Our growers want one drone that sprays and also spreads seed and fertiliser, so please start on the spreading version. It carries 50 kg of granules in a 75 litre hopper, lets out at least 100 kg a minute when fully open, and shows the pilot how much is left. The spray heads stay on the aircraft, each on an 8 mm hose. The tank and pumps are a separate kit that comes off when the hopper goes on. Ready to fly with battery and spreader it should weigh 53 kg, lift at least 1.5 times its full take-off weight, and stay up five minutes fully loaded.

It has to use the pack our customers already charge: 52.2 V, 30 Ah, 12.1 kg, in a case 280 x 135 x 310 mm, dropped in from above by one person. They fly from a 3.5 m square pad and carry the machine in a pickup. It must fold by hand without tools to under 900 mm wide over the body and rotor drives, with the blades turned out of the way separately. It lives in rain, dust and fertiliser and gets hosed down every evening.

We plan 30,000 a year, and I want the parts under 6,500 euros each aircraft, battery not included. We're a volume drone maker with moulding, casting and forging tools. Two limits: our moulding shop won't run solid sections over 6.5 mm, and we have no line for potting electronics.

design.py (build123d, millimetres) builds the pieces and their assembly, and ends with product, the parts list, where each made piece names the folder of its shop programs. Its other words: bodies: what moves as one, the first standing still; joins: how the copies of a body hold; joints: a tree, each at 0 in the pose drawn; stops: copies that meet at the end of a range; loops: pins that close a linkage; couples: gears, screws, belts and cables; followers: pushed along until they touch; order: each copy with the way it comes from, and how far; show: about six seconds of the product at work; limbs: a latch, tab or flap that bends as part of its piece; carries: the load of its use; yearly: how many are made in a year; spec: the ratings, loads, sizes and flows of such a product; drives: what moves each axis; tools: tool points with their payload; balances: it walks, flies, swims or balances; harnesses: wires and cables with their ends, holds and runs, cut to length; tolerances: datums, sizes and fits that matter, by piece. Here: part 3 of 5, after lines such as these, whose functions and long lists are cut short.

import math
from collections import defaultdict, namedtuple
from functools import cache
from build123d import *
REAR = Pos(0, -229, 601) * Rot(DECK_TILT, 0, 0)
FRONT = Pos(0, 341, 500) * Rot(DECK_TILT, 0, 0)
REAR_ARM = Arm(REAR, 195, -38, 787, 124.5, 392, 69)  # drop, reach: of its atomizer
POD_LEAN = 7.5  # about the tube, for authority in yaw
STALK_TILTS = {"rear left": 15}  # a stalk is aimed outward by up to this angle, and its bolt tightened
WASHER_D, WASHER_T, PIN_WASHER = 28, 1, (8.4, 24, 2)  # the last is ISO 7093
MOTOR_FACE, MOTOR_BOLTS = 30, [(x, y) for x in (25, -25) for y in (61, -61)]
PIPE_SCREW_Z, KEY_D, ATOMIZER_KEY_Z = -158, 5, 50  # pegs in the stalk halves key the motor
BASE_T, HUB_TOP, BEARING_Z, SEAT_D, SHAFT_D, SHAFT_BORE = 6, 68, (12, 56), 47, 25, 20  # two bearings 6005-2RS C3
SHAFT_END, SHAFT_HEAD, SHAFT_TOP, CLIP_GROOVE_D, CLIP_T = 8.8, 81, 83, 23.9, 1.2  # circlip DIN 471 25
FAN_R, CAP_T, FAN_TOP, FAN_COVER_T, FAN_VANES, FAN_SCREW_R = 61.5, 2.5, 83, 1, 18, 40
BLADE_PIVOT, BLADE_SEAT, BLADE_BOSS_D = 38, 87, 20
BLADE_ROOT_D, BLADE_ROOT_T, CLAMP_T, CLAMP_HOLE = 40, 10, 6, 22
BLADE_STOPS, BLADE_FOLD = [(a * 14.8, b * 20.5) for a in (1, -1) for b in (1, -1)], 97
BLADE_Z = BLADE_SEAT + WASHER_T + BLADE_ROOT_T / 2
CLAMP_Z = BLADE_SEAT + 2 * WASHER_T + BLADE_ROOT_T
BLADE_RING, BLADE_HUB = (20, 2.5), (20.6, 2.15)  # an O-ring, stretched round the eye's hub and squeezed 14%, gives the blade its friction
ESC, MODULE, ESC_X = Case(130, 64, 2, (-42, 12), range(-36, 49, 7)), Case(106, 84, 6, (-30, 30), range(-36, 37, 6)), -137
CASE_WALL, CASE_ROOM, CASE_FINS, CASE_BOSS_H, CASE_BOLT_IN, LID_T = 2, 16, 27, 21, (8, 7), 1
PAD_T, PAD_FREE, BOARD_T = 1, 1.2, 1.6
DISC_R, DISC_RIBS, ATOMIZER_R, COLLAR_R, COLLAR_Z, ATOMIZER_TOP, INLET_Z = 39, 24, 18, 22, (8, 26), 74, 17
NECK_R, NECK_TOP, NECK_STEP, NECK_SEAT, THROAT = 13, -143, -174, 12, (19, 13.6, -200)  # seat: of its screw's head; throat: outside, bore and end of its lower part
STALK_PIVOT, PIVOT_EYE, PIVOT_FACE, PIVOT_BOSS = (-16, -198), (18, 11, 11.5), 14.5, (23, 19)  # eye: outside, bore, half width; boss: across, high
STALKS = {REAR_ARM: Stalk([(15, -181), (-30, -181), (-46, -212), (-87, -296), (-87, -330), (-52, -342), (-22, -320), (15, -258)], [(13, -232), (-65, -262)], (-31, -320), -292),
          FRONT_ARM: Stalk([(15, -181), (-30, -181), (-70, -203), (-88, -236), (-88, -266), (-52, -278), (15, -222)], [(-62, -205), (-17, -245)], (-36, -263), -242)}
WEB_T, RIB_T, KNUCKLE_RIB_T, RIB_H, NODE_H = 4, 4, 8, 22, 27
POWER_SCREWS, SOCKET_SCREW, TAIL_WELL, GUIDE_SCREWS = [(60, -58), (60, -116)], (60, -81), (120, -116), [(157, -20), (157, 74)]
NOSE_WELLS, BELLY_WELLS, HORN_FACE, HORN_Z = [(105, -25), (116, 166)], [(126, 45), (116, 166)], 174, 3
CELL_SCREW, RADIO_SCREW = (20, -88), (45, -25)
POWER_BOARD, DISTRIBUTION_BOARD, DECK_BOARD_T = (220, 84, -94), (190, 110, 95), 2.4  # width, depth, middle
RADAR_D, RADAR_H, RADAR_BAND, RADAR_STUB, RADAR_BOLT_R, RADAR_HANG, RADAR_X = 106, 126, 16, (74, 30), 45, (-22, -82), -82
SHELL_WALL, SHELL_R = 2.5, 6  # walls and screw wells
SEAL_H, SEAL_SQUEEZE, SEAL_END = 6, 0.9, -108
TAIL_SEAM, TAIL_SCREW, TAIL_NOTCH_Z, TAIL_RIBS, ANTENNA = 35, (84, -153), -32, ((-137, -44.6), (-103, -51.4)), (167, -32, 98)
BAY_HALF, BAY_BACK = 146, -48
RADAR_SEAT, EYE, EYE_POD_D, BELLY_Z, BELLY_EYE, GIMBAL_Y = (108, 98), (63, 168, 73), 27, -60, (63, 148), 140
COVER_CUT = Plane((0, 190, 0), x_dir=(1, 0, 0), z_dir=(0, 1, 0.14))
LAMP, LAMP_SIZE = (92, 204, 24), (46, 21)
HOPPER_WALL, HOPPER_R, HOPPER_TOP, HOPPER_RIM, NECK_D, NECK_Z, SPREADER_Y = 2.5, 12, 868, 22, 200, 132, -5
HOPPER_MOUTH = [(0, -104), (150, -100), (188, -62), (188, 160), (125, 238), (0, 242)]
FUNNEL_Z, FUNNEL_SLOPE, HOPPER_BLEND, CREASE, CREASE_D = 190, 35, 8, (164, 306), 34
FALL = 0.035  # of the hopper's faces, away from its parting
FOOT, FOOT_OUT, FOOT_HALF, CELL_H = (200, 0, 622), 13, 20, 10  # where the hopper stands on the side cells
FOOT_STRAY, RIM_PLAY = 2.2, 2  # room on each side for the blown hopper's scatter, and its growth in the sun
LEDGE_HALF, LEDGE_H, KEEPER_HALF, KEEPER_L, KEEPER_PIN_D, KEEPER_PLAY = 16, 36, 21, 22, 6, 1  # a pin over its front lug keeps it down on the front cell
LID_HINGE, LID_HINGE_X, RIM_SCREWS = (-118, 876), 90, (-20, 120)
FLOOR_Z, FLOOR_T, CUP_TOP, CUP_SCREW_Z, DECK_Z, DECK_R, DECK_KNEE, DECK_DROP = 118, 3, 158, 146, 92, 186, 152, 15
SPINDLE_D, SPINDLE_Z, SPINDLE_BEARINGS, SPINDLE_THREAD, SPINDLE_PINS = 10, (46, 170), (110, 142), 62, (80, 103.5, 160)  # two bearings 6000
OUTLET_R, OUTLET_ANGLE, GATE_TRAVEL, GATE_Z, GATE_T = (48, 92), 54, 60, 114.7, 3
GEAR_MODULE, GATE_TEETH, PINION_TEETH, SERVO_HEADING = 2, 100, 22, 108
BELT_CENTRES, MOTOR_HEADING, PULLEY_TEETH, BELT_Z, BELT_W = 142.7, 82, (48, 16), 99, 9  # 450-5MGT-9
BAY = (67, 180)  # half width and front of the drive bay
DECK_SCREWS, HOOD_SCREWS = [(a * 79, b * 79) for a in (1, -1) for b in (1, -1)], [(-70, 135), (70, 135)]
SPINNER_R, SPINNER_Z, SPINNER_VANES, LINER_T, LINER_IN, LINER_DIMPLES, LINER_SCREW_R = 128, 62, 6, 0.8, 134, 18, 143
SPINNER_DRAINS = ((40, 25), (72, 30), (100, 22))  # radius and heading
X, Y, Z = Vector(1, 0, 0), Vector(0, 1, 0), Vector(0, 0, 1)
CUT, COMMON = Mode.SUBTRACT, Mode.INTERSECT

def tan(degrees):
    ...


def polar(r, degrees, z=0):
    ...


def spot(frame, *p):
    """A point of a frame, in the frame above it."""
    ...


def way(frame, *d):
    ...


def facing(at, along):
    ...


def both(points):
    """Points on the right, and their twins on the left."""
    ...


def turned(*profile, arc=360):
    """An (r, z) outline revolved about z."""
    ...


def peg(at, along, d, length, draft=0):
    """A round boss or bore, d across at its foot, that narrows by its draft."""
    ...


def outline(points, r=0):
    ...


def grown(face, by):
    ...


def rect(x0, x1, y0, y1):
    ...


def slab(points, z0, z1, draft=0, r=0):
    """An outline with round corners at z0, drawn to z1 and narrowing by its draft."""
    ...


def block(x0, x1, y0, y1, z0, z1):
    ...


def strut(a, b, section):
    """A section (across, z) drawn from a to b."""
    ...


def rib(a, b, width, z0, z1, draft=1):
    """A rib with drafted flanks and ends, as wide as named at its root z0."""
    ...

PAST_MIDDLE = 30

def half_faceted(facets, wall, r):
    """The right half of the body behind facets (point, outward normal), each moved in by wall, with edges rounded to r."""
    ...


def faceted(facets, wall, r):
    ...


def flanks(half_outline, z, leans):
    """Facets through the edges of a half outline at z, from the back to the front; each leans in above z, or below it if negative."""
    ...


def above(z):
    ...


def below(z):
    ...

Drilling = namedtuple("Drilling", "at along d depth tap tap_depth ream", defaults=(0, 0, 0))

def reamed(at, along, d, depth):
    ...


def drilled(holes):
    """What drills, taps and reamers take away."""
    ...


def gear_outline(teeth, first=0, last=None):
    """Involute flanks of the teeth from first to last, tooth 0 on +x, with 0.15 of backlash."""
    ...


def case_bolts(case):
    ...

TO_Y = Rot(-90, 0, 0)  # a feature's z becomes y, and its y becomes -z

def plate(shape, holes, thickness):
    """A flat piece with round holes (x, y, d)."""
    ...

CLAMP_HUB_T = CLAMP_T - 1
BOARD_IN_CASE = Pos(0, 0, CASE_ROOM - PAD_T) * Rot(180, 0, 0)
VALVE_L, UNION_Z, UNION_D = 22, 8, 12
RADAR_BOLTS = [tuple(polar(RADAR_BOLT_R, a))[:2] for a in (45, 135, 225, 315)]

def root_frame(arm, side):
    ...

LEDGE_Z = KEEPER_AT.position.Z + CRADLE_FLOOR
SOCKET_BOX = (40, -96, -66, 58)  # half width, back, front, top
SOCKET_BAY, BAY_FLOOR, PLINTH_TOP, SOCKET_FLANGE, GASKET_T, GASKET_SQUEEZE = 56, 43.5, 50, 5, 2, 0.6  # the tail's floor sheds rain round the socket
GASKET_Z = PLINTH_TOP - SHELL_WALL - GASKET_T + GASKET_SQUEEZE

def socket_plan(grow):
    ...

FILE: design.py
def deck_board_outline(size):
    width, depth, middle = size
    return rect(-width / 2, width / 2, middle - depth / 2, middle + depth / 2)


def make_deck_board(size, screws, pins=()):
    return plate(outline(deck_board_outline(size), 3), [*[(x, y, 4.3) for x, y in both(screws)], *pins], DECK_BOARD_T)


RADIO_SIZE = (104, 40, 18)


def make_radio():
    """The case of the radio, and of the vision processor on top of it."""
    w, d, h = RADIO_SIZE
    with BuildPart() as radio:
        add(slab(rect(-w / 2, w / 2, -d / 2, d / 2), 0, h, 0, 4))
        add([block(x - 1.5, x + 1.5, -d / 2, d / 2, h - 4, h) for x in range(-33, 34, 6)], mode=CUT)
        add([peg((x, 0, 0), Z, 4.5, h) for x, _ in both([RADIO_SCREW])], mode=CUT)
    return radio.part


# ================================================================ shells
WELL_FLOOR = 3


def well(x, y, foot, up):
    """The hollow of a screw well whose foot stands on the frame, and its boss."""
    return peg((x, y, foot + up * WELL_FLOOR), Z * up, 8, 130, -0.55), peg((x, y, foot), Z * up, 12, 130, -0.55)


def hollowed(skin, room, wells, openings):
    with BuildPart() as shell:
        add(skin)
        add(room.cut(*[well(*w)[1] for w in wells]), mode=CUT)
        add([*[peg((x, y, foot - up), Z * up, 4.5, WELL_FLOOR + 2) for x, y, foot, up in wells], *openings], mode=CUT)
    return shell.part


TAIL_PLAN = [(0, -168), (108, -168), (135, -142)]
TAIL_TOP_WELLS = [(x, y, NODE_H, 1) for x, y in both([TAIL_WELL])]
TAIL_BOTTOM_WELLS = [(x, y, -NODE_H, -1) for x, y in both(POWER_SCREWS[1:])]


def hollow_of(facets, wall, r):
    """A recess: the room inside the shell keeps a wall's distance from it."""
    return faceted(facets, -wall, r)


def tail_top_body(wall=0):
    plan = [*TAIL_PLAN, (190, -62), (190, -4), (0, -4)]
    facets = [*flanks(plan, TAIL_SEAM, (19, 15, 12, 3, 3)), ((0, 0, 118), (0, 0, 1)), ((120, 0, 116), (0.62, 0, 1)), ((0, 0, TAIL_SEAM - 20), (0, 0, -1))]
    valley = [((0, 0, 105), (0, 0, -1)), ((70, 0, 105), (1, 0, -0.7)), ((0, 0, 150), (0, 0, 1)), ((0, 40, 0), (0, 1, 0)), ((0, -200, 0), (0, -1, 0))]
    bay = lambda half, back, floor: slab(rect(-half - wall, half + wall, back - wall, 60), floor - wall, 140, -1.5, 4 + wall)
    plinth = slab(socket_plan(SOCKET_FLANGE + 3.2 - wall), BAY_FLOOR - 3, PLINTH_TOP - wall, 2, 8 - wall)
    turrets = [peg((x, y, 60), Z, 37 - 2 * wall, z - 60 - wall, 1.5) for x, y, z in both([ANTENNA])]
    return faceted(facets, wall, SHELL_R).cut(hollow_of(valley, wall, 3)).cut(bay(BAY_HALF - 2, BAY_BACK + 1, TAIL_SEAM - 25)).cut(bay(SOCKET_BAY, SOCKET_BOX[1] - 4.6, BAY_FLOOR)).fuse(plinth, *turrets)


def tail_top_skin():
    with BuildPart() as skin:
        add(tail_top_body() & above(TAIL_SEAM))
        add([peg((x, y, TAIL_SEAM), -Z, 12, TAIL_SEAM - NODE_H, 0.55) for x, y, _, _ in TAIL_TOP_WELLS])
        add([well(*w)[0] for w in TAIL_TOP_WELLS], mode=CUT)
    return skin.part


def make_tail_top():
    room = tail_top_body(SHELL_WALL).cut(*[peg((x, y, TAIL_SEAM), Z, 7.6, 90, -0.6) for x, y in both([TAIL_SCREW])])
    openings = [*[peg((x, y, z - 5), Z, 8.3, 6) for x, y, z in both([ANTENNA])], *[peg((x, y, TAIL_SEAM), Z, 3, 33, 0.55) for x, y in both([TAIL_SCREW])],
                *[slab(rect(*sorted((s * 160, s * 186)), -12, 5), TAIL_SEAM - 1, 62, 3) for s in (1, -1)], slab(socket_plan(0.8), GASKET_Z, PLINTH_TOP + 1, 0, 2.5)]
    return hollowed(tail_top_skin(), room, TAIL_TOP_WELLS, [*openings, seal_band(-3)])


def seal_band(proud, low=0):
    """A strip along the seam round the back of the tail."""
    plan = [*TAIL_PLAN[:0:-1], *[(-x, y) for x, y in TAIL_PLAN[1:]], (-190, -62), (-190, 0), (190, 0), (190, -62)]
    rim = grown(outline(plan, SHELL_R), -proud) - grown(outline(plan, SHELL_R), -5)
    return Solid.extrude((Pos(0, 0, TAIL_SEAM - low) * rim).face(), Z * (SEAL_H + low)) & block(-200, 200, -200, SEAL_END, 0, 100)


def make_tail_seal():
    with BuildPart() as seal:
        add(seal_band(0.3, SEAL_SQUEEZE))
    return seal.part


def tail_bottom_body(wall=0):
    plan = [*TAIL_PLAN, (161, -104), (161, -50), (0, -50)]
    facets = [*flanks(plan, TAIL_SEAM, (-3, -6, -14, -22, -3)), ((0, -164, -40), (0, -1, -1.25)), ((0, -60, -84), (0, -0.16, -1)), ((0, 0, TAIL_SEAM + 20), (0, 0, 1))]
    valley = [((0, -150, -42), (0, 0.2, 1)), ((76, 0, -50), (1, 0, 0.2)), ((0, -152, -44), (0, -1, 0.3)), ((0, 0, -130), (0, 0, -1)), ((0, 20, 0), (0, 1, 0))]
    notches = [slab(rect(x - 13 - wall, x + 13 + wall, -175, y + 9 + wall), TAIL_NOTCH_Z + wall, -70, -2, 3 + wall) for x, y in both([TAIL_SCREW])]
    return faceted(facets, wall, SHELL_R).cut(hollow_of(valley, wall, 3), *notches)


TAIL_JOIN_WELLS = [(x, y, TAIL_SEAM, -1) for x, y in both([TAIL_SCREW])]


def tail_bottom_skin():
    with BuildPart() as skin:
        add(tail_bottom_body() & below(TAIL_SEAM))
        add([rib((-77.5, y), (77.5, y), 2, z + 1, z - 4, 2) for y, z in TAIL_RIBS])
        add([well(*w)[0] for w in TAIL_BOTTOM_WELLS + TAIL_JOIN_WELLS], mode=CUT)
    return skin.part


def make_tail_bottom():
    frame_way = slab(rect(-200, 200, -123, 20), -30, 60, -1.5).cut(*[well(*w)[1] for w in TAIL_BOTTOM_WELLS]) - slab(rect(-112, 112, -150, -100), -31, 70)
    return hollowed(tail_bottom_skin(), tail_bottom_body(SHELL_WALL), TAIL_BOTTOM_WELLS + TAIL_JOIN_WELLS, [frame_way, slab(rect(-70, 70, -96, -30), -20, -100, 1, 6)])


ANTENNA_H = 34


def make_antenna():
    """Satellite antenna on a hollow M8 stud."""
    with BuildPart() as antenna:
        add(peg((0, 0, 0), Z, 34, ANTENNA_H, 2.5))
        fillet(antenna.edges().sort_by(Axis.Z)[-1], 4)
        add(peg((0, 0, 0), -Z, 8, 9))
    return antenna.part


NOSE_CHEEK, LINK_ANTENNA = ((152, 60, 76), (0.8, 0.24, 0.75)), (44, 12, 1)  # the radio's antennas are stuck inside the nose's cheeks


def make_link_antenna():
    with BuildPart() as antenna:
        with BuildSketch():
            RectangleRounded(*LINK_ANTENNA[:2], 2)
        extrude(amount=LINK_ANTENNA[2])
    return antenna.part


NOSE_NOTCH, BELLY_NOTCH = 30, -15  # where the shells step over the frame
NOSE_PLAN = [(0, -58), (182, -58), (182, 20), (168, 105), (140, 202), (92, 243), (0, 243)]
NOSE_TOP_WELLS = [(x, y, NODE_H, 1) for x, y in both(NOSE_WELLS)]
NOSE_BOTTOM_WELLS = [(x, y, -NODE_H, -1) for x, y in both(BELLY_WELLS)]


def nose_upper(wall=0):
    facets = [*flanks(NOSE_PLAN, 0, (3, 6, 8, 10, 22, 36)), ((0, 175, 60), (0, 0.33, 1)), NOSE_CHEEK, ((0, 0, -20), (0, 0, -1))]
    return faceted(facets, wall, SHELL_R)


def nose_lower(wall=0):
    plan = [(0, 22), (181.6, 22), *NOSE_PLAN[3:]]
    facets = [*flanks(plan, 0, (-3, -32, -24, -24, -24)), ((0, 0, BELLY_Z), (0, 0, -1)), ((0, 172, BELLY_Z), (0, 0.4, -1)), ((0, 0, 20), (0, 0, 1))]
    return faceted(facets, wall, SHELL_R)


def behind_cover():
    return COVER_CUT.location * below(0)


def nose_top_body(wall=0):
    valley = [((0, 0, 90), (0, 0, -1)), ((76, 60, 90), (1, 0.12, -0.9)), ((0, 0, 170), (0, 0, 1)), ((0, 130, 0), (0, 1, 0)), ((0, -90, 0), (0, -1, 0))]
    plinth = peg((0, RADAR_SEAT[0], 50), Z, RADAR_D + 14 - 2 * wall, RADAR_SEAT[1] - 50 - wall, 4)
    brow = slab([(-64 + wall, 95), (64 - wall, 95), (82 - wall, EYE[1] + 1 - wall), (-82 + wall, EYE[1] + 1 - wall)], 45, EYE[2] + 16 - wall, 2, 8 - wall)
    pods = below(EYE[2] + 3 - wall).fuse(*[peg((x, 90, z), Y, EYE_POD_D - 2 * wall, 90) for x, _, z in both([EYE])])
    return nose_upper(wall).cut(hollow_of(valley, wall, 3)).fuse(plinth, brow & pods)


def nose_top_skin():
    with BuildPart() as skin:
        add(nose_top_body() & above(0))
        add([well(*w)[0] for w in NOSE_TOP_WELLS], mode=CUT)
    return skin.part


EYE_D, EYE_T = 14, 2.5


def eye_frames():
    """On the inside of the brow, looking forward."""
    return [facing((x, y + 1 - EYE_T - (z - 45) * tan(2), z), (0, 1, tan(2))) for x, y, z in both([EYE])]


def eye_cores():
    return [peg(f.position - Y * 0.6, Y, EYE_D + 0.7, 150, -0.6) for f in eye_frames()]


def make_nose_top():
    y, z = RADAR_SEAT
    frame_way = [slab(rect(*sorted((s * 140, s * 200)), -80, 80), -1, 33, 1.5) for s in (1, -1)] + [block(-150, 150, -80, -48, -1, NOSE_NOTCH)]
    trunk_way = [slab(rect(*sorted((s * 146, s * 200)), -80, -42), 20, 62, 2) for s in (1, -1)]
    openings = [peg((0, y, z - 4), Z, RADAR_STUB[0] + 1, 5), *[peg((u, y + v, z - 4), Z, 4.5, 5) for u, v in RADAR_BOLTS], *frame_way, *trunk_way, *eye_cores(), COVER_CUT.location * above(0)]
    return hollowed(nose_top_skin(), nose_top_body(SHELL_WALL), NOSE_TOP_WELLS, openings)


def nose_bottom_skin():
    with BuildPart() as skin:
        add(nose_lower() & below(0))
        add([well(*w)[0] for w in NOSE_BOTTOM_WELLS], mode=CUT)
    return skin.part


GIMBAL_SCREW = 22


def make_nose_bottom():
    frame_way = slab(rect(-220, 220, 0, 79), BELLY_NOTCH, 20, -1.5)
    holes = [(x, y, EYE_D + 0.3) for x, y in both([BELLY_EYE])] + [(x, GIMBAL_Y, 3.4) for x in (GIMBAL_SCREW, -GIMBAL_SCREW)] + [(0, GIMBAL_Y, 14)]
    openings = [frame_way, *[peg((x, y, BELLY_Z - 1), Z, d, 5) for x, y, d in holes], COVER_CUT.location * above(0)]
    return hollowed(nose_bottom_skin(), nose_lower(SHELL_WALL), NOSE_BOTTOM_WELLS, openings)


def lamp_outline(x, grow, y0, y1, draft=0):
    """A lamp's oval, drawn forward."""
    w, h = LAMP_SIZE[0] / 2 + grow, LAMP_SIZE[1] / 2 + grow
    return TO_Y * slab(rect(x - w, x + w, -LAMP[2] - h, -LAMP[2] + h), y0, y1, draft, h - 1)


def nose_front(wall=0):
    return (nose_upper(wall) & above(0)).fuse(nose_lower(wall) & below(0))


COVER_BOSSES = [(x, HORN_FACE, HORN_Z) for x, _ in both(NOSE_WELLS[1:])]
LAMP_X, LAMP_FACE = 78, 226
GUSSET_L, GUSSET_T = 13, 2.6  # from each boss toward the middle; the right one takes the gate


def cover_gussets(height):
    return [TO_Y * slab(rect(*sorted((x, x - math.copysign(GUSSET_L, x))), -z - GUSSET_T / 2, GUSSET_T / 2 - z), y, y + height, -0.55) for x, y, z in COVER_BOSSES]


def front_cover_skin():
    with BuildPart() as skin:
        add(nose_front() & COVER_CUT.location * above(0.3))
        add([lamp_outline(x, 3.2, 200, LAMP_FACE + 6, 1.5) for x in (LAMP_X, -LAMP_X)])
        add([*[peg(p, Y, 11, 30, -0.55) for p in COVER_BOSSES], *cover_gussets(30)])
        add([peg(Vector(p) + Y * WELL_FLOOR, Y, 7.6, 80, -0.55) for p in COVER_BOSSES], mode=CUT)
        add([lamp_outline(x, 0.1, LAMP_FACE - 8, 260, -0.6) for x in (LAMP_X, -LAMP_X)], mode=CUT)
    return skin.part


def make_front_cover():
    with BuildPart() as room:
        add(nose_front(SHELL_WALL))
        add([*[peg(p, Y, 11, 80, -0.55) for p in COVER_BOSSES], *cover_gussets(80), *[lamp_outline(x, 2.5, LAMP_FACE - 8 - SHELL_WALL, 260, -0.6) for x in (LAMP_X, -LAMP_X)]], mode=CUT)
    with BuildPart() as cover:
        add(front_cover_skin())
        add(room.part, mode=CUT)
        add([peg(Vector(p) - Y, Y, 4.5, 5) for p in COVER_BOSSES], mode=CUT)
        add([peg((x + u, LAMP_FACE - 12, LAMP[2]), Y, d, 5) for x in (LAMP_X, -LAMP_X) for u, d in ((0, 8), (14, 3.4), (-14, 3.4))], mode=CUT)
    return cover.part


def make_headlamp():
    """Twin LED lamp; z = 0 on its back."""
    w, h = LAMP_SIZE[0] / 2, LAMP_SIZE[1] / 2
    with BuildPart() as lamp:
        add(slab(rect(-w, w, -h, h), 0, 12, 0, h - 1))
        add([Pos(x, 0, 12) * turned((0, 0), (8, 0), (7, 1.6), (4, 2.8), (0, 3.2)) for x in (11, -11)])
        add([peg((x, 0, 0), Z, 3, 7) for x in (14, -14)], mode=CUT)
    return lamp.part


def make_eye():
    """One camera of a stereo pair; z = 0 on the inside of the shell, its ring nut outside."""
    with BuildPart() as eye:
        add(turned((0, -16), (9, -16), (9, 0), (EYE_D / 2, 0), (EYE_D / 2, 7), (5, 7), (4, 5.5), (0, 6)))
    return eye.part


def make_eye_nut():
    with BuildPart() as nut:
        add(turned((EYE_D / 2, 0), (9.5, 0), (9, 4), (EYE_D / 2, 4)))
    return nut.part


GIMBAL_DROP = 32

def make_gimbal_yoke():
    with BuildPart() as yoke:
        add(slab(rect(-32, 32, -17, 17), 0, -8, 0, 5))
        add([block(*sorted((s * 21, s * 31)), -12, 12, -GIMBAL_DROP, -7).fuse(peg((s * 21, 0, -GIMBAL_DROP), X * s, 24, 10)) for s in (1, -1)])
        add([peg((-26, 0, -GIMBAL_DROP), X, 8.1, 52), *[peg((x, 0, 0), -Z, 3, 7) for x in (GIMBAL_SCREW, -GIMBAL_SCREW)]], mode=CUT)
    return yoke.part


def make_gimbal_camera():
    with BuildPart() as camera:
        add([peg((-20.8, 0, -GIMBAL_DROP), X, 38, 41.6), peg((-25.9, 0, -GIMBAL_DROP), X, 8, 51.8), peg((0, 0, -GIMBAL_DROP), Y, 20, 22)])
    return camera.part


# ================================================================ hopper
def hopper_body(wall=0):
    """The wide bin over the side beams, the chute between them, and the shoulder under the battery."""
    x, y, z = FOOT
    lid = lambda h: ((0, 0, h), (FALL, 0, 1))
    bin_ = [((215, 0, 0), (1, 0, 0)), ((0, -126, 0), (FALL, -1, 0)), ((0, 264, 0), (FALL, 1, 0)), ((215, -66, 0), (1, -1, 0)), ((215, 160, 0), (1, 0.8, 0)), lid(HOPPER_TOP - HOPPER_RIM),
            ((215, 0, HOPPER_TOP - 48), (1, 0, 0.55)), ((215, 0, 668), (0.7, -0.2, -1)), ((0, -126, 670), (FALL, -1, -0.6)), ((0, 264, 640), (FALL, 1, -0.6))]
    chute = [((150, 0, 0), (1, 0, 0)), ((0, -106, 0), (FALL, -1, 0)), ((0, 228, 0), (FALL, 1, 0)), ((150, -72, 0), (1, -1, 0)), ((150, 195, 0), (1, 1, 0)), lid(760),
             ((150, 0, 300), (1, 0, -0.33)), ((0, 228, 300), (FALL, 1, -1.1)), ((0, 0, 160), (FALL, 0, -1))]
    shoulder = [((139, 0, 0), (1, 0, 0)), ((0, -164, 0), (FALL, -1, 0)), ((0, 0, 0), (FALL, 1, 0)), ((100, -150, 269), (1, -0.48, -0.18)), ((0, -164, 342), (FALL, -0.47, 1)),
                ((139, 0, 275), (1, 0, -0.36)), ((0, -164, 240), (FALL, -1, -0.9)), ((0, 0, 156), (FALL, 0, -1))]
    band = [((44, -160, 320), (1, -0.62, 0.3)), ((0, -178, 0), (FALL, -1, 0)), ((0, -90, 0), (FALL, 1, 0)), ((0, -178, 350), (FALL, -0.47, 1)), ((0, -178, 282), (FALL, -1, -0.45)), ((0, 0, 236), (FALL, 0, -1))]
    foot = [((x + FOOT_OUT, 0, 0), (1, 0, 0)), ((x, y - FOOT_HALF, z), (0.3, -1, -0.8)), ((x, y + FOOT_HALF, z), (0.3, 1, -0.8)), ((x, 0, z), (FALL, 0, -1)), ((0, -62, 0), (FALL, -1, 0)), lid(700)]
    ledge = [((LEDGE_HALF, 262, 0), (1, 0.1, 0)), ((0, 262, 0), (FALL, 1, 0)), ((0, 200, 0), (FALL, -1, 0)), ((0, 0, LEDGE_Z), (FALL, 0, -1)), lid(LEDGE_Z + LEDGE_H)]
    panels = [((141, 0, 0), X, 35, [(50, 335), (140, 335), (155, 392), (35, 392)]), ((206, 0, 0), X, 35, [(-20, 715), (110, 700), (125, 775), (-35, 775)]),
              ((168, 209, 0), (1, 0.8, 0), 45, [(-32, 700), (10, 700), (32, 735), (32, 770), (-32, 770)])]
    blend, neck, knee = HOPPER_BLEND + wall, NECK_D / 2 - wall, FUNNEL_Z + wall * tan((90 - FUNNEL_SLOPE) / 2)
    with BuildPart() as body:
        add(half_faceted(chute, wall, HOPPER_R))
        for lump, r in ((shoulder, HOPPER_R), (band, 8), (bin_, HOPPER_R), (foot, 8), (ledge, 8)):
            add(half_faceted(lump, wall, r))
            fillet([e for e in body.edges(Select.NEW) if e.center().X > 1 - PAST_MIDDLE], blend)
        add([*[hopper_panel(*panel, wall) for panel in panels], peg((CREASE[0], -110, CREASE[1]), Y, CREASE_D + 2 * wall, 340)], mode=CUT)
        split(bisect_by=Plane.YZ)
        mirror(about=Plane.YZ)
        add(mouth_slab(-wall, 790, HOPPER_TOP + wall))
        fillet(body.edges(Select.NEW), blend)
        funnel = turned((neck, 100), (neck, knee), (neck + 200, knee + 200 * tan(FUNNEL_SLOPE)), (400, 100))
        add(Pos(0, SPREADER_Y) * funnel.fillet(blend, funnel.edges().filter_by_position(Axis.Z, knee - 1, knee + 1)), mode=CUT)
        add(peg((0, SPREADER_Y, NECK_Z - wall), Z, 2 * neck, knee - NECK_Z + wall))
    return body.part


def hopper_panel(floor, normal, flare, points, wall):
    """A sunk panel that stiffens an upright face on the right."""
    sunk = Solid.extrude_taper(grown(outline(points, 10), wall * tan(45 - flare / 2)), Z * 30, -flare)
    return Plane(floor, x_dir=Z.cross(Vector(normal)), z_dir=normal).offset(-wall).location * sunk.fillet(6 + wall, sunk.faces().sort_by(Axis.Z)[0].edges())


NECK_SCREWS, NECK_NUT_D, NECK_NUT_L, NECK_NUT_NOSE = (35, 145, 215, 325), 7, 10, 4.3
HOPPER_HOLES = [*[Drilling((s * HOPPER_MOUTH[2][0], y, HOPPER_TOP - 8), X * -s, 4.5, 6) for y in RIM_SCREWS for s in (1, -1)],
                *[Drilling(polar(NECK_D / 2, a, CUP_SCREW_Z) + Y * SPREADER_Y, polar(-1, a, -tan(1)), NECK_NUT_D - 0.1, 6) for a in NECK_SCREWS]]


def make_hopper():
    with BuildPart() as hopper:
        add(hopper_body())
        add(hopper_body(HOPPER_WALL), mode=CUT)
        add(drilled(HOPPER_HOLES), mode=CUT)
    return hopper.part


def make_neck_nut():
    """Knurled, and pressed in from inside the neck; its nose bears on the spreader's cup. z = 0 on its flange."""
    r, nose = NECK_NUT_D / 2, NECK_NUT_NOSE
    with BuildPart() as nut:
        add(turned((2.5, nose), (r - 0.3, nose), (r, nose - 0.3), (r, 0), (6.5, 0), (6.5, -1.2), (r + 0.3, -1.2), (r + 0.3, nose - NECK_NUT_L), (2.5, nose - NECK_NUT_L)))
    return nut.part


def mouth_slab(grow, z0, z1, draft=0):
    """The hopper's mouth, grown all round."""
    face = Pos(0, 0, z0) * grown(outline(HOPPER_MOUTH + [(-a, b) for a, b in HOPPER_MOUTH[-2:0:-1]], 20), grow)
    return Solid.extrude_taper(face, Z * (z1 - z0), draft) if draft else Solid.extrude(face, Z * (z1 - z0))


RIM_T, RIM_SKIRT, RIM_GAP, LID_WALL, LID_H, LID_PIN_D = 3, 14, 0.3, 2.2, 13, 4  # the gap allows for the trimmed edge
LID_Z = HOPPER_TOP + RIM_T
LID_LUG_W, RIM_LUG_X, LID_PIN_L, LID_OPEN = 4.5, (2.55, 7), 14, 212.05  # the lid swings right over, and lies on the tail
RIM_HOLES = [*[Drilling((s * (HOPPER_MOUTH[2][0] + RIM_PLAY + 2.8), y, HOPPER_TOP - 8), X * -s, 4.5, 7) for y in RIM_SCREWS for s in (1, -1)],
             *[Drilling((x - RIM_LUG_X[1], *LID_HINGE), X, LID_PIN_D - 0.1, LID_PIN_L + 2) for x in (LID_HINGE_X, -LID_HINGE_X)]]
LID_HOLES = [Drilling((x - LID_LUG_W / 2, *LID_HINGE), X, LID_PIN_D + 0.2, LID_LUG_W + 2) for x in (LID_HINGE_X, -LID_HINGE_X)]
LATCH_Y = HOPPER_MOUTH[-1][1] + RIM_PLAY + 3


def rim_skin():
    y, z = LID_HINGE
    with BuildPart() as skin:
        add(mouth_slab(RIM_PLAY + 2.9, HOPPER_TOP - RIM_SKIRT, LID_Z, 1))
        for x in (LID_HINGE_X, -LID_HINGE_X):
            for s in (1, -1):
                add(slab(rect(*sorted((x + s * RIM_LUG_X[0], x + s * RIM_LUG_X[1])), y - 5.5, y + 14), HOPPER_TOP - RIM_SKIRT, LID_Z - 0.5, 0.6))
                add(slab(rect(*sorted((x + s * (RIM_LUG_X[0] + 0.15), x + s * (RIM_LUG_X[1] - 0.15))), y - 5.3, y + 5), LID_Z - 1, z + 5, 0.6))
    return skin.part


def rim_moulding():
    with BuildPart() as rim:
        add(rim_skin())
        add([mouth_slab(RIM_PLAY, HOPPER_TOP - RIM_SKIRT, HOPPER_TOP + RIM_GAP, 1), mouth_slab(-12, HOPPER_TOP - 1, LID_Z + 1)], mode=CUT)
        # a pad at each screw, where the mouth's long flat side gives
        flank = HOPPER_MOUTH[2][0]
        add([slab(rect(*sorted((s * (flank + 0.1), s * (flank + RIM_PLAY + 1))), y - 6, y + 6), HOPPER_TOP + RIM_GAP, HOPPER_TOP + 1 - RIM_SKIRT, 0.6) for y in RIM_SCREWS for s in (1, -1)])
    return rim.part


def make_lid_rim():
    with BuildPart() as rim:
        add(rim_moulding())
        add(drilled(RIM_HOLES), mode=CUT)
    return rim.part


def lid_body(wall=0):
    beads = [slab(rect(x - 15 + wall, x + 15 - wall, -50 + wall, 170 - wall), LID_Z + 6, LID_Z + LID_H + 5 - wall, 25, 9 - wall) for x in (-85, 0, 85)]
    return mouth_slab(1 - wall * 1.1, LID_Z, LID_Z + LID_H - wall, 20).fuse(*beads)


def lid_moulding():
    y, z = LID_HINGE
    hook = HOPPER_TOP - RIM_SKIRT - 0.1
    latch = [(LATCH_Y + 0.8, LID_Z + 2.5), (LATCH_Y + 0.4, hook), (LATCH_Y - 1, hook), (LATCH_Y - 1, hook - 1), (LATCH_Y + 0.8, hook - 5), (LATCH_Y + 2.3, hook - 5), (LATCH_Y + 2.9, LID_Z + 2.5)]
    with BuildPart() as lid:
        add(lid_body())
        add([slab(rect(x - LID_LUG_W / 2, x + LID_LUG_W / 2, y - 5.3, y + 20), LID_Z, z + 4.5, 0.6) for x in (LID_HINGE_X, -LID_HINGE_X)])
        # the latch hangs from two arms and snaps under the rim
        add(strut((-13, 0), (13, 0), latch) & slab(rect(-12, 12, LATCH_Y - 9, LATCH_Y + 9), LID_Z + 2.5, hook - 5, 3))
        add([slab(points, LID_Z, LID_Z + 2.5) for points in (rect(-20, 20, LATCH_Y + 0.8, LATCH_Y + 6), *[rect(x - 4, x + 4, LATCH_Y - 7.5, LATCH_Y + 2) for x in (-16, 16)])])
        add(lid_body(LID_WALL), mode=CUT)
    return lid.part


def make_hopper_lid():
    with BuildPart() as lid:
        add(lid_moulding())
        add(drilled(LID_HOLES), mode=CUT)
    return lid.part


# ================================================================ spreader (z from the floor, round its spindle)
SERVO_AT, DRIVE_AT = polar(GEAR_MODULE * (GATE_TEETH + PINION_TEETH) / 2, SERVO_HEADING), polar(BELT_CENTRES, MOTOR_HEADING)
SERVO_SCREW, DRIVE_SCREW, CASING_R, HUB_R, CUP_R = 10, 22, 109, 17, NECK_D / 2 + 1.3  # the blown neck strays by 1 a side
FLOOR_TOP = FLOOR_Z + FLOOR_T
SERVO_SCREWS, DRIVE_SCREWS = ([p + X * s * r for s in (1, -1)] for p, r in ((SERVO_AT, SERVO_SCREW), (DRIVE_AT, DRIVE_SCREW)))
BELT_SET, HUB_SEAT_D = 0.9, 25.94  # the motor slides so far each way to tension the belt; the seats press on a 6000's ring


def sector(heading, z0, z1, grow=0, draft=0):
    """One outlet of the floor, grown all round."""
    (inner, outer), half, lean = OUTLET_R, OUTLET_ANGLE / 2, (z1 - z0) * tan(draft)
    tip = -grow / math.sin(math.radians(half))
    ring = turned((inner - grow, z0), (outer + grow, z0), (outer + grow - lean, z1), (inner - grow + lean, z1))
    wedge = slab([(tip + 20, -20 * tan(half)), (tip + 130, -130 * tan(half)), (tip + 130, 130 * tan(half)), (tip + 20, 20 * tan(half))], z0, z1, draft)
    return Rot(0, 0, heading) * (Rot(0, 0, 180) * ring & wedge)


def casing(shrink, z0, z1, draft):
    half, front = BAY
    return peg((0, 0, z0), Z, 2 * (CASING_R - shrink), z1 - z0, draft).fuse(slab(rect(shrink - half, half - shrink, 40, front - shrink), z0, z1, draft, 26 - shrink))


def hub_bore():
    """As cored, with stock in both seats."""
    (low, high), seat = SPINDLE_BEARINGS, HUB_SEAT_D / 2 - 0.25
    return turned((0, low - 1), (seat, low - 1), (seat - 0.15, low + 7.7), (11, low + 7.7), (11.3, high + 0.3), (seat - 0.15, high + 0.3), (seat, high + 9), (0, high + 9))


def cup_screw(angle):
    """Square to the cup's drafted wall."""
    return facing(polar(CUP_R + 3.8 - (CUP_SCREW_Z - FLOOR_TOP) * tan(1), angle, CUP_SCREW_Z), polar(1, angle, tan(1)))


CUP_HOLES = [Drilling(cup_screw(a).position, way(cup_screw(a), 0, 0, -1), 5.5, 6) for a in NECK_SCREWS]


def body_moulding():
    low, high = SPINDLE_BEARINGS
    with BuildPart() as body:
        add([casing(0, FLOOR_Z, FLOOR_TOP, 0), *[peg((x, y, FLOOR_Z), Z, 13, FLOOR_T) for x, y in DECK_SCREWS + HOOD_SCREWS]])
        add(turned((CUP_R, FLOOR_TOP), (CUP_R + 0.35, CUP_TOP), (CUP_R + 3.8 - (CUP_TOP - FLOOR_TOP) * tan(1), CUP_TOP), (CUP_R + 3.8, FLOOR_TOP)))
        add(turned((0, low), (HUB_R - 0.15, low), (HUB_R, FLOOR_Z), (HUB_R - 0.8, FLOOR_TOP), (HUB_R - 1.3, high + 8), (0, high + 8)))
        add([hub_bore(), *[sector(a, FLOOR_Z - 1, FLOOR_TOP + 1) for a in (0, 180)]], mode=CUT)
        add([*[peg((x, y, FLOOR_Z), Z, 4, FLOOR_T) for x, y in DECK_SCREWS + HOOD_SCREWS], *[peg(p + Z * FLOOR_Z, Z, 10, FLOOR_T) for p in (SERVO_AT, DRIVE_AT)]], mode=CUT)
        add([Pos(p + Z * FLOOR_Z) * turned((0, 0), (3.4, 0), (1.7, 1.7), (1.7, FLOOR_T), (0, FLOOR_T)) for p in SERVO_SCREWS], mode=CUT)
        add([slab(rect(p.X - 1.65, p.X + 1.65, p.Y - 1.65 - BELT_SET, p.Y + 1.65 + BELT_SET), FLOOR_Z, FLOOR_TOP, 0, 1.6) for p in DRIVE_SCREWS], mode=CUT)
    return body.part


def make_spreader_body():
    with BuildPart() as body:
        add(body_moulding())
        add([peg((0, 0, z), Z, HUB_SEAT_D, 8) for z in SPINDLE_BEARINGS], mode=CUT)
        add(drilled(CUP_HOLES), mode=CUT)
    return body.part


LINER_SCREWS = [polar(LINER_SCREW_R, a) for a in (45, 135, 225, 315)]


def deck_surface(lift):
    """All under the deck's underside, raised by lift."""
    return turned((0, 40), (DECK_R + 10, 40), (DECK_R + 10, DECK_Z + lift - DECK_DROP * (DECK_R + 10 - DECK_KNEE) / (DECK_R - DECK_KNEE)), (DECK_KNEE, DECK_Z + lift), (0, DECK_Z + lift))


def make_spreader_deck():
    """Closes the drive from below, leads the granules to the spinner, and carries the guard ring."""
    low = DECK_Z - DECK_DROP
    with BuildPart() as deck:
        add(casing(0, low, FLOOR_Z, 0.7))
        add(casing(3.6, low, FLOOR_Z, -0.7), mode=CUT)
        add([sector(a, DECK_Z, GATE_Z - 0.2, 3, 1) for a in (0, 180)])
        spoke = lambda a: rib(tuple(polar(CASING_R - 2, a)), tuple(polar(DECK_R - 4, a)), 3, low, FLOOR_Z - 8, 1).split(Plane(polar(DECK_R - 4, a, low + 6), z_dir=polar(0.4, a, 1)), Keep.BOTTOM)
        add([spoke(a) for a in (0, 30, *range(150, 360, 30))])
        add([*[peg((x, y, low), Z, 9, FLOOR_Z - low, 0.8) for x, y in DECK_SCREWS + HOOD_SCREWS], *[peg(p + Z * DECK_Z, Z, 8, 11.8, 1) for p in LINER_SCREWS]])
        add(deck_surface(2.8) & peg((0, 0, 60), Z, 2 * DECK_R + 1, 50, 1))
        add([deck_surface(0), peg((0, 0, 80), Z, 14, 20), *[sector(a, DECK_Z - 1, GATE_Z, 0.6, 1) for a in (0, 180)]], mode=CUT)
        add([*[peg((x, y, FLOOR_Z), -Z, 3, 24, 0.55) for x, y in DECK_SCREWS + HOOD_SCREWS], *[peg(p + Z * DECK_Z, Z, 2.9, 9.6, 0.55) for p in LINER_SCREWS]], mode=CUT)
    return deck.part


DIMPLE_R, DIMPLE_H, DIMPLE_AT = 12, 4, 168


def liner_body(depth):
    """All above the guard ring's face that lies this deep under the deck."""
    slope = DECK_DROP / (DECK_R - DECK_KNEE)
    sphere = (DIMPLE_R ** 2 + DIMPLE_H ** 2) / (2 * DIMPLE_H)
    normal = Vector(slope, 0, 1).normalized()
    centre = Vector(DIMPLE_AT, 0, DECK_Z - slope * (DIMPLE_AT - DECK_KNEE)) + normal * (sphere - DIMPLE_H)
    knee = DECK_KNEE - depth * tan(math.degrees(math.atan(slope)) / 2)
    cone = turned((0, DECK_Z - depth), (knee, DECK_Z - depth), (DECK_R + 25, DECK_Z - depth - slope * (DECK_R + 25 - knee)), (DECK_R + 25, DECK_Z + 40), (0, DECK_Z + 40))
    ball = Plane(centre, x_dir=normal, z_dir=Y).location * Solid.make_sphere(sphere + depth)
    return cone.fuse(*[Rot(0, 0, k * 360 / LINER_DIMPLES) * ball for k in range(LINER_DIMPLES)])


def make_guard_ring():
    with BuildPart() as ring:
        add(liner_body(LINER_T) & turned((LINER_IN, 50), (DECK_R - 2, 50), (DECK_R - 2, DECK_Z + 1), (LINER_IN, DECK_Z + 1)))
        add([liner_body(0), *[peg(p + Z * 80, Z, 4, 20) for p in LINER_SCREWS]], mode=CUT)
    return ring.part


def make_gate():
    first = round((SERVO_HEADING - GATE_TRAVEL - 8) * GATE_TEETH / 360)
    with BuildPart() as gate:
        with BuildSketch(Plane.XY.offset(GATE_Z)):
            add(gear_outline(GATE_TEETH, first, first + 21))
            Circle(HUB_R + 0.15, mode=CUT)
        extrude(amount=GATE_T)
        add([sector(a - GATE_TRAVEL, GATE_Z - 1, GATE_Z + 5) for a in (0, 180)], mode=CUT)
    return gate.part


def d_shaft(d, z0, z1):
    return peg((0, 0, z0), Z, d, z1 - z0) - block(d / 2 - 1, d, -d, d, z0, z1)


PINION_FOOT = GATE_Z - 4.8


def servo_flats(play, z0, z1):
    """The actuator's output: 8 across, with two flats 6 apart."""
    return peg((0, 0, z0), Z, 8 + play, z1 - z0) & block(-3 - play / 2, 3 + play / 2, -9, 9, z0, z1)


def make_servo_shaft():
    shoulder = GATE_Z + GATE_T
    with BuildPart() as shaft:
        add([peg((0, 0, shoulder), Z, 8, FLOOR_TOP + 20 - shoulder), servo_flats(0, PINION_FOOT, shoulder)])
        add(peg((0, 0, PINION_FOOT), Z, 3, 7), mode=CUT)
    return shaft.part


def make_pinion():
    with BuildPart() as pinion:
        with BuildSketch(Plane.XY.offset(GATE_Z - 0.8)):
            add(gear_outline(PINION_TEETH))
        extrude(amount=GATE_T + 0.8)
        add(peg((0, 0, GATE_Z - 0.8), -Z, 14, 4, 1))
        add(servo_flats(0.12, 100, 120), mode=CUT)
    return pinion.part


def make_drive_case(d, height, screw):
    """Case of a bought motor that stands on the floor; its shaft points down."""
    with BuildPart() as case:
        add(peg((0, 0, FLOOR_TOP), Z, d, height))
        chamfer(case.edges().sort_by(Axis.Z)[-1], 2)
        add([peg((0, 0, FLOOR_TOP), Z, 8.1, 20), *[peg((x, 0, FLOOR_TOP), Z, 3, 7) for x in (screw, -screw)]], mode=CUT)
    return case.part


def make_drive_shaft(d, end, shoulder):
    with BuildPart() as shaft:
        add([peg((0, 0, shoulder), Z, 8, FLOOR_TOP + 20 - shoulder), d_shaft(d, end, shoulder)])
    return shaft.part


SERVO_SIZE, DRIVE_SIZE, HOOD_TOP = (30, 36), (56, 56), 187
PULLEY_R = [teeth * 5 / math.pi / 2 - 0.57 for teeth in PULLEY_TEETH]  # pulleys and belt are drawn without their teeth


def make_spindle_pulley():
    r, z0, z1 = PULLEY_R[0], BELT_Z - 1, BELT_Z + BELT_W + 0.5
    with BuildPart() as pulley:
        add(turned((5.02, z0), (r, z0), (r, z1), (7.3, z1), (7.3, SPINDLE_BEARINGS[0]), (5.02, SPINDLE_BEARINGS[0])))
        add(peg((-r, 0, SPINDLE_PINS[1]), X, 3.05, 2 * r), mode=CUT)
    return pulley.part


def make_motor_pulley():
    r, z0, z1 = PULLEY_R[1], BELT_Z - 0.3, BELT_Z + BELT_W + 0.3
    with BuildPart() as pulley:
        add(turned((0, z0 - 1), (r + 3, z0 - 1), (r + 3, z0), (r, z0), (r, z1), (r + 3, z1), (r + 3, z1 + 1), (0, z1 + 1)))
        add(d_shaft(6.98, 90, 120), mode=CUT)
    return pulley.part


def make_belt():
    def loop(grow):
        big, small = (r + grow for r in PULLEY_R)
        lean = math.degrees(math.acos((big - small) / BELT_CENTRES))
        ends = [(polar(big, MOTOR_HEADING + s * lean), DRIVE_AT + polar(small, MOTOR_HEADING + s * lean)) for s in (1, -1)]
        return Face(Wire([Edge.make_line(*ends[0]), Edge.make_three_point_arc(ends[0][1], DRIVE_AT + polar(small, MOTOR_HEADING), ends[1][1]), Edge.make_line(*ends[1][::-1]),
                          Edge.make_three_point_arc(ends[1][0], polar(-big, MOTOR_HEADING), ends[0][0])]))
    with BuildPart() as belt:
        with BuildSketch(Plane.XY.offset(BELT_Z)):
            add(loop(1.7))
            add(loop(0), mode=CUT)
        extrude(amount=BELT_W)
    return belt.part


SPINDLE_HOLES = [reamed((SPINDLE_D / 2, 0, z), -X, 2.98, SPINDLE_D + 2) for z in SPINDLE_PINS]


def make_spindle():
    (low, top), r, neck = SPINDLE_Z, SPINDLE_D / 2 + 0.004, SPINDLE_THREAD + 1
    with BuildPart() as spindle:
        add(turned((0, low), (3.2, low), (4, low + 0.8), (4, neck), (3.1, neck), (3.1, neck + 3), (r - 0.4, neck + 3), (r, neck + 3.4), (r, top - 0.5), (r - 0.5, top), (0, top)))
        add(drilled(SPINDLE_HOLES), mode=CUT)
    return spindle.part


STIRRER_HOLES = [Drilling((9, 0, SPINDLE_PINS[2]), -X, 3, 20)]
STIRRER_Z, STIRRER_R = SPINDLE_BEARINGS[1] + 8, 28  # short fingers, under 4 m/s, break bridges and spare the seed


def stirrer_moulding():
    z = STIRRER_Z + 0.8
    with BuildPart() as stirrer:
        add(turned((5.05, STIRRER_Z), (7.3, STIRRER_Z), (7.3, z), (17, z), (16.9, z + 2.2), (9, z + 4), (8.6, SPINDLE_Z[1]), (5.25, SPINDLE_Z[1])))
        add([rib((0, s * 8), (0, s * STIRRER_R), 3.4, z, z + 12, 1.5) for s in (1, -1)])
    return stirrer.part


def make_stirrer():
    with BuildPart() as stirrer:
        add(stirrer_moulding())
        add(drilled(STIRRER_HOLES), mode=CUT)
    return stirrer.part


SPINNER_TOP = 87


def make_spinner():
    z0, z1 = SPINNER_Z, SPINNER_Z + 3
    with BuildPart() as spinner:
        add(turned((0, z0), (SPINNER_R, z0), (SPINNER_R - 0.1, z1), (9.4, z1), (9, SPINNER_TOP - 3), (0, SPINNER_TOP - 3)))
        # swept vanes above, a ring and spokes below
        for k in range(SPINNER_VANES):
            path = [Rot(0, 0, k * 360 / SPINNER_VANES) * Pos(polar(r, a)) for r, a in ((16, 0), (60, -8), (96, -19), (SPINNER_R - 2, -30))]
            add([rib(tuple(a.position), tuple(b.position), 2.8, z1 - 0.5, SPINNER_TOP, 1) for a, b in zip(path, path[1:])])
            add([peg(p.position + Z * (z1 - 0.5), Z, 3.6, SPINNER_TOP - z1 + 0.8, 1) for p in path[1:-1]])
            add(rib(tuple(polar(50, k * 60 + 20)), tuple(polar(SPINNER_R - 10, k * 60 + 8)), 2.4, z0 + 0.5, z0 - 2.5, 5))
        add(turned((48, z0), (48.3, z0 - 3), (50.5, z0 - 3), (50.8, z0)))
        add([peg((0, 0, z0), Z, SPINDLE_D + 0.1, 25, -0.55), slab(rect(-12, 12, -1.55, 1.55), SPINDLE_PINS[0] - 1.5, SPINNER_TOP, -0.6)], mode=CUT)
        add([peg(polar(r, a + k * 360 / SPINNER_VANES, z0), Z, 3, 3) for r, a in SPINNER_DRAINS for k in range(SPINNER_VANES)], mode=CUT)
    return spinner.part


def hood_body(wall=0):
    half, front = BAY
    with BuildPart() as dome:
        add(slab(rect(wall + 2 - half, half - 2 - wall, 40, front - wall), FLOOR_TOP, HOOD_TOP - wall, 5, 28 - wall))
        fillet(dome.faces().sort_by(Axis.Z)[-1].edges(), 14 - wall)
    return dome.part


def hood_skin():
    with BuildPart() as skin:
        add(hood_body())
        add([slab(rect(*sorted((x - math.copysign(10, x), x + math.copysign(6, x))), y - 6, y + 6), FLOOR_TOP, FLOOR_TOP + 3, 0, 2) for x, y in HOOD_SCREWS])
    return skin.part


def make_drive_hood():
    with BuildPart() as hood:
        add(hood_skin())
        add([hood_body(2.2), peg((0, 0, FLOOR_TOP - 1), Z, 2 * CUP_R + 9, 80, 0.6), *[peg((x, y, FLOOR_TOP), Z, 4, 3) for x, y in HOOD_SCREWS]], mode=CUT)
        add(slab(rect(-75, -52, 146, 160), FLOOR_TOP - 1, FLOOR_TOP + 14, 3), mode=CUT)
    return hood.part


# ================================================================ standard parts, modelled simply
SCREW_HEADS = {"ISO4762": {3: (5.5, 3), 4: (7, 4), 5: (8.5, 5), 6: (10, 6), 8: (13, 8)}, "ISO7380": {3: (5.7, 1.65), 4: (7.6, 2.2), 5: (9.5, 2.75), 8: (14, 4.4)},
               "TAPPING": {2.9: (5.5, 2.4), 3.5: (6.6, 2.9)}}


def make_screw(kind, d, length):
    r = d / 2
    tip = [(0, -length), (0.1 * d, -length), (r, 0.8 * d - length)] if kind == "TAPPING" else [(0, -length), (0.78 * r, -length), (r, 0.12 * d - length)]
    with BuildPart() as screw:
        if kind == "ISO10642":
            add(turned(*tip, (r, -0.62 * d), (1.12 * d, 0), (0, 0)))
            top = 0
        elif kind == "ISO4026":
            add(turned(*tip, (r, 0), (0, 0)))
            top = 0
        else:
            head, top = SCREW_HEADS[kind][d]
            crown = {"ISO4762": [(head / 2, 0.9 * top), (0.45 * head, top)], "ISO7380": [(head / 2, 0.15 * top), (0.43 * head, 0.5 * top), (0.27 * head, top)], "TAPPING": [(head / 2, 0.55 * top), (0.33 * head, top)]}[kind]
            add(turned(*tip, (r, 0), (head / 2, 0), *crown, (0, top)))
        key = 0.46 * d if kind == "ISO4762" else 0.3 * d
        add(slab([tuple(polar(key, a))[:2] for a in range(0, 360, 60)], top - 0.4 * d, top), mode=CUT)
    return screw.part


def make_nut(d, across, height, crown=0, closed=False):
    with BuildPart() as nut:
        with BuildSketch():
            RegularPolygon(across / 2, 6, major_radius=False)
        extrude(amount=height)
        if crown:
            add(turned((0, height), (0.47 * across, height), (0.47 * across, height + crown * 0.4), (0.3 * across if closed else 0.4 * across, height + crown * (0.85 if closed else 1)), (0, height + crown)))
        add(peg((0, 0, 0), Z, d, height + (2 if closed else crown)), mode=CUT)
    return nut.part


def make_wing_nut():
    with BuildPart() as nut:
        add(peg((0, 0, 0), Z, 16, 10.4, 8))
        add([strut((0, 1.5), (0, -1.5), [(s * 6, 3), (s * 20, 12), (s * 19, 19), (s * 12, 20), (s * 5, 10)]) for s in (1, -1)])
        add(peg((0, 0, 0), Z, 8, 20), mode=CUT)
    return nut.part


def make_ring(bore, outside, width):
    return plate(Face(Wire.make_circle(outside / 2)), [(0, 0, bore)], width)


def make_o_ring(bore, cord):
    with BuildPart() as ring:
        Torus((bore + cord) / 2, cord / 2)
    return ring.part


def make_grooved_pin(d, length):
    """Three grooves raise ridges that bite into the hole."""
    with BuildPart() as pin:
        add(make_dowel(d, length))
        add([Rot(0, 0, a) * slab([(0.44 * d, 0), (0.54 * d, -0.06 * d), (0.54 * d, 0.06 * d)], 0, length) for a in (0, 120, 240)], mode=CUT)
    return pin.part


def make_dowel(d, length):
    with BuildPart() as dowel:
        add(turned((0, 0), (0.4 * d, 0), (d / 2, 0.1 * d), (d / 2, length - 0.1 * d), (0.4 * d, length), (0, length)))
    return dowel.part


# ================================================================ where each copy stands, what holds it, and the order of assembly
PLACES, BODIES, FASTENERS = defaultdict(list), defaultdict(list, frame=[]), {}
JOINS, JOINTS, LOOPS, LIMBS, STOPS, DRIVES, FOLLOWERS = [], [], [], [], [], [], []
FLIP = Rot(180, 0, 0)


def listed(v):
    return [round(c, 3) for c in v]


def put(name, at, body="frame"):
    PLACES[name].append(at)
    BODIES[body].append(f"{name}-{len(PLACES[name])}")
    return BODIES[body][-1]


def step(copies, source=None, travel=0):
    copies = [copies] if isinstance(copies, str) else copies
    return {"put": copies, "from": listed(source.normalized()), "travel": travel} if source is not None else {"put": copies}


def group(name, steps, source, travel):
    return [{"group": name, "steps": steps}, step("@" + name, source, travel)]


def fit(name, frames, travel, body="frame", sense=1):
    """Copies that each come in along their own z."""
    steps = []
    for at in frames:
        new = step(put(name, at, body), way(at, 0, 0, sense), travel)
        if steps and steps[-1]["from"] == new["from"]:
            steps[-1]["put"] += new["put"]
        else:
            steps.append(new)
    return steps


SCREW_NAMES = {"ISO4762": "Cap screw M", "ISO7380": "Button screw M", "ISO10642": "Countersunk screw M", "ISO4026": "Set screw M", "TAPPING": "Tapping screw "}
# All machine screws without a lock nut go in with medium thread-locker; the blade bolts are tightened to 18 N m, the lap screws to 13.


def screws(kind, d, length, frames, body="frame", more=3):
    name = f"{SCREW_NAMES[kind]}{d}x{length}"
    FASTENERS[name] = {"bought": f"{kind} {'' if kind == 'TAPPING' else 'M'}{d}x{length}", "finish": "blackened steel"}
    return fit(name, frames, length + more, body)


def bolt(d, length, frame, half, body="frame"):
    """A screw and a lock nut through what lies between z = half and z = -half."""
    return screws("ISO4762", d, length, [frame * Pos(0, 0, half)], body) + fit(f"Lock nut M{d}", [frame * FLIP * Pos(0, 0, half)], 12, body)


def hinge(name, on, moves, at, sense=1, **more):
    JOINTS.append({"name": name, "type": "hinge", "on": on, "moves": moves, "at": listed(at.position), "axis": listed(way(at, 0, 0, sense)), **more})
    return JOINTS[-1]


def bearing(size, at, fixed, turning, source, travel):
    rings = [put(f"Bearing {size} outer ring", at, fixed), put(f"Bearing {size} inner ring", at, turning)]
    return rings, step(rings, source, travel)


def pod_frame(arm, side):
    root = root_frame(arm, side)
    along = way(root, 1, 0, 0)
    upright = (Z - along * along.Z).normalized()
    aside = along.cross(upright)
    aside *= -side * math.copysign(1, aside.X)
    return Plane(spot(root, arm.length, 0, 0), x_dir=along, z_dir=upright + aside * tan(POD_LEAN)).location


def tube_twist(arm, side):
    up = way(root_frame(arm, side).inverse() * pod_frame(arm, side), 0, 0, 1)
    return round(math.degrees(math.atan(-up.Y / up.Z)), 1)


def finned_unit(name, at, size, kind, board_name, parts, body, lens=None):
    """A varnished board on its thermal pad in a finned case, shut and sealed on the bench. parts: (name, place) of what is soldered on, the end header first.
    Returns the board, its frame, those parts and the steps."""
    case, inward, deck = put(kind + " case", at, body), way(at, 0, 0, -1), at * BOARD_IN_CASE
    pad, board = put("Controller pad" if size is ESC else "Thermal pad", at * Pos(0, 0, CASE_ROOM - PAD_T), body), put(board_name, deck, body)
    soldered, lid = [put(part, deck * place, body) for part, place in parts], put(kind + " lid", at * Pos(0, 0, -LID_T), body)
    JOINS.extend([*[[part, board, "solder"] for part in soldered], [soldered[0], case, "glue"], [lid, case, "glue"], *[[lid, part, "glue"] for part in soldered if "header" in part]])  # the glue is a silicone sealant
    steps = [step(case), step(pad, inward, 25), *group(name + " board", [step(board), step(soldered, inward, 10)], inward, 25), *screws("ISO7380", 3, 6, [deck * Pos(x, 0, BOARD_T) for x in size.screws], body), step(lid, inward, 20)]
    if lens:
        JOINS.append([put(lens, at, body), case, "glue"])
        steps.append(step(JOINS[-1][0], -inward, 30))
    bolts = screws("ISO4762", 4, 30, [at * Pos(x, y, CASE_BOSS_H) for x, y in case_bolts(size)], body)
    return board, deck, soldered, group(name, steps, -inward, 40) + bolts


def motor(name, at, arm_body, heading, sense, lower):
    """A motor with its rotor; at: its mounting face. Returns its stator, the motor's steps and the blades'."""
    out, level = way(at, 0, 0, 1), polar(1, heading)
    spin = Plane(at.position, x_dir=level - Z * (level.dot(out) / out.Z), z_dir=out).location
    base, stator = put("Motor base", at, arm_body), put("Stator", at, arm_body)
    cap, shaft, ring, magnets = (put(piece, spin, name) for piece in ("Bell cap", "Motor shaft", "Rotor ring", "Magnet ring"))
    clip = put("Circlip", spin * Pos(0, 0, BEARING_Z[0] - CLIP_T), name)
    seats = [bearing(6005, at * Pos(0, 0, z), arm_body, name, out * s, 28) for z, s in zip(BEARING_Z, (-1, 1))]
    JOINS.extend([[stator, base, "glue"], [magnets, ring, "glue"], [cap, ring, "press"], [shaft, cap, "press"], [clip, shaft, "snap"]])
    JOINS.extend(join for (outer, inner), _ in seats for join in ([outer, base, "press"], [inner, shaft, "press"]))
    bell = [step(ring), step(magnets, out, 45), step(cap, out, 15), step(shaft, out, 80), step(put("Fan cover", spin * Pos(0, 0, FAN_TOP), name), out, 10),
            *screws("ISO7380", 3, 6, [spin * Pos(0, s * FAN_SCREW_R, FAN_TOP + FAN_COVER_T) for s in (1, -1)], name)]
    steps = [step(base), *[s for _, s in seats], step(stator, out, 40), *group(name + " bell", bell, out, 70), step(clip, -out, 16)]
    steps = group(name + " motor", steps, out, 150 if lower else 20) + screws("ISO4762", 5, 16, [at * Pos(x, y, BASE_T) for x, y in MOTOR_BOLTS], arm_body, 70)
    hinge(name, arm_body, name, at, sense * (-1 if lower else 1))
    DRIVES.append({"joint": name, "by": [stator, magnets], "rated": 15, "peak": 18, "speed": 12300, "brake": False})
    pivots = [spin * Rot(0, 0, a) * Pos(BLADE_PIVOT, 0, 0) for a in (0, 180)]
    under = [put("Thrust washer", p * Pos(0, 0, BLADE_SEAT), name) for p in pivots]
    over = [put("Thrust washer", p * Pos(0, 0, CLAMP_Z - WASHER_T), name) for p in pivots]
    blades, rings, hand = [], [], "CCW" if sense > 0 else "CW"
    for k, pivot in enumerate(pivots):
        seat = pivot * Pos(0, 0, BLADE_Z) * (FLIP if lower else Location())
        blades.append(put("Blade " + hand, seat, f"{name} blade {k + 1}"))
        rings.append(put("Friction ring", seat * Pos(0, 0, (BLADE_ROOT_T - BLADE_HUB[1]) / 2), f"{name} blade {k + 1}"))
        JOINS.append([rings[k], blades[k], "press"])
        hinge(f"{name} blade {k + 1}", name, f"{name} blade {k + 1}", seat, range=[-BLADE_FOLD, BLADE_FOLD], holds_by=[rings[k], (under if lower else over)[k]])
    clamp = put("Blade clamp", spin * Pos(0, 0, CLAMP_Z), name)
    sleeves = [put("Blade sleeve", p * Pos(0, 0, BLADE_SEAT), name) for p in pivots]
    sprung = [step(blades, out, 15), step(rings, out, 10)]
    rotor = [step(under, out, 10), *(sprung[::-1] if lower else sprung), step(over, out, 10), step(sleeves, out, 15), step(clamp, out, 60),
             *screws("ISO7380", 8, 30, [p * Pos(0, 0, CLAMP_Z + CLAMP_T) for p in pivots], name)]
    if not lower:
        JOINS.append([put("Hub cap", spin * Pos(0, 0, CLAMP_Z + CLAMP_HUB_T), name), clamp, "snap"])
        rotor.append(step(JOINS[-1][0], out, 10))
    return stator, steps, rotor


def atomizer(name, arm, pod, body):
    """The stalk with its atomizer. Returns the motor, the valve, the frames of disc and stalk, and the steps."""
    pivot = Pos(STALK_PIVOT[0], 0, STALK_PIVOT[1])
    stalk = pod * pivot * Rot(0, -STALK_TILTS.get(name, 0), 0) * pivot.inverse()
    at, spinning, kind = stalk * Pos(-arm.reach, 0, -arm.drop), name + " atomizer", "Long" if arm is REAR_ARM else "Short"
    up, side = way(stalk, 0, 0, 1), way(pod, 0, 1, 0)
    inlet = at * facing((COLLAR_R + 2, 0, INLET_Z), X)
    case, shaft, valve = put("Atomizer motor", at, body), put("Atomizer shaft", at, spinning), put("Drip valve", inlet, body)
    disc, cover = put("Atomizer disc", at, spinning), put("Disc cover", at, spinning)
    halves = [put(f"{kind} stalk {half}", stalk, body) for half in ("back", "front")]
    JOINS.append([cover, disc, "weld"])  # by ultrasound
    unit = [step([case, shaft]), step(valve, way(stalk, 1, 0, 0), 12), *fit("Hose union", [inlet * Pos(0, 0, UNION_Z)], 18, body),
            *group(name + " disc", [step(disc), step(cover, up, 8)], -up, 22), *fit("Dome nut", [at * Pos(0, 0, -4.5) * FLIP], 12, spinning)]
    hinge(spinning, body, spinning, at, -1)
    DRIVES.append({"joint": spinning, "by": [case, shaft], "rated": 0.08, "peak": 0.15, "speed": 72000})
    steps = [*fit("Stalk neck", [pod], 35, body, -1), *screws("ISO7380", 3, 6, [pod * facing((0, NECK_SEAT, PIPE_SCREW_Z), Y)], body),
             step(halves[0], -side, 30), *group(name + " atomizer", unit, side, 45), step(halves[1], side, 30),
             *screws("TAPPING", 2.9, 13, [stalk * facing((x, 4, z), Y) for x, z in STALKS[arm].screws], body), *bolt(4, 35, stalk * pivot * TO_Y, PIVOT_FACE, body)]
    return case, valve, at, stalk, steps


BLADE_STOWED, LEVER_OPEN, CATCH_OPEN, CLIP_OPEN, CLIP_ROOT = 88, 50, 7, 4, (-12, 28)  # a clip's finger bends about this point, from the tube's axis
Wing = namedtuple("Wing", "root root_at hinge_at tube bung mount pod stators headers decks pipe atomizer valve nozzle stalk post hook clip sensor sensor_at")
WINGS, ARM_STEPS, FOLDS = {}, [], {}
REAR_FRAME, FRONT_FRAME = put("Rear frame", REAR), put("Front frame", FRONT)
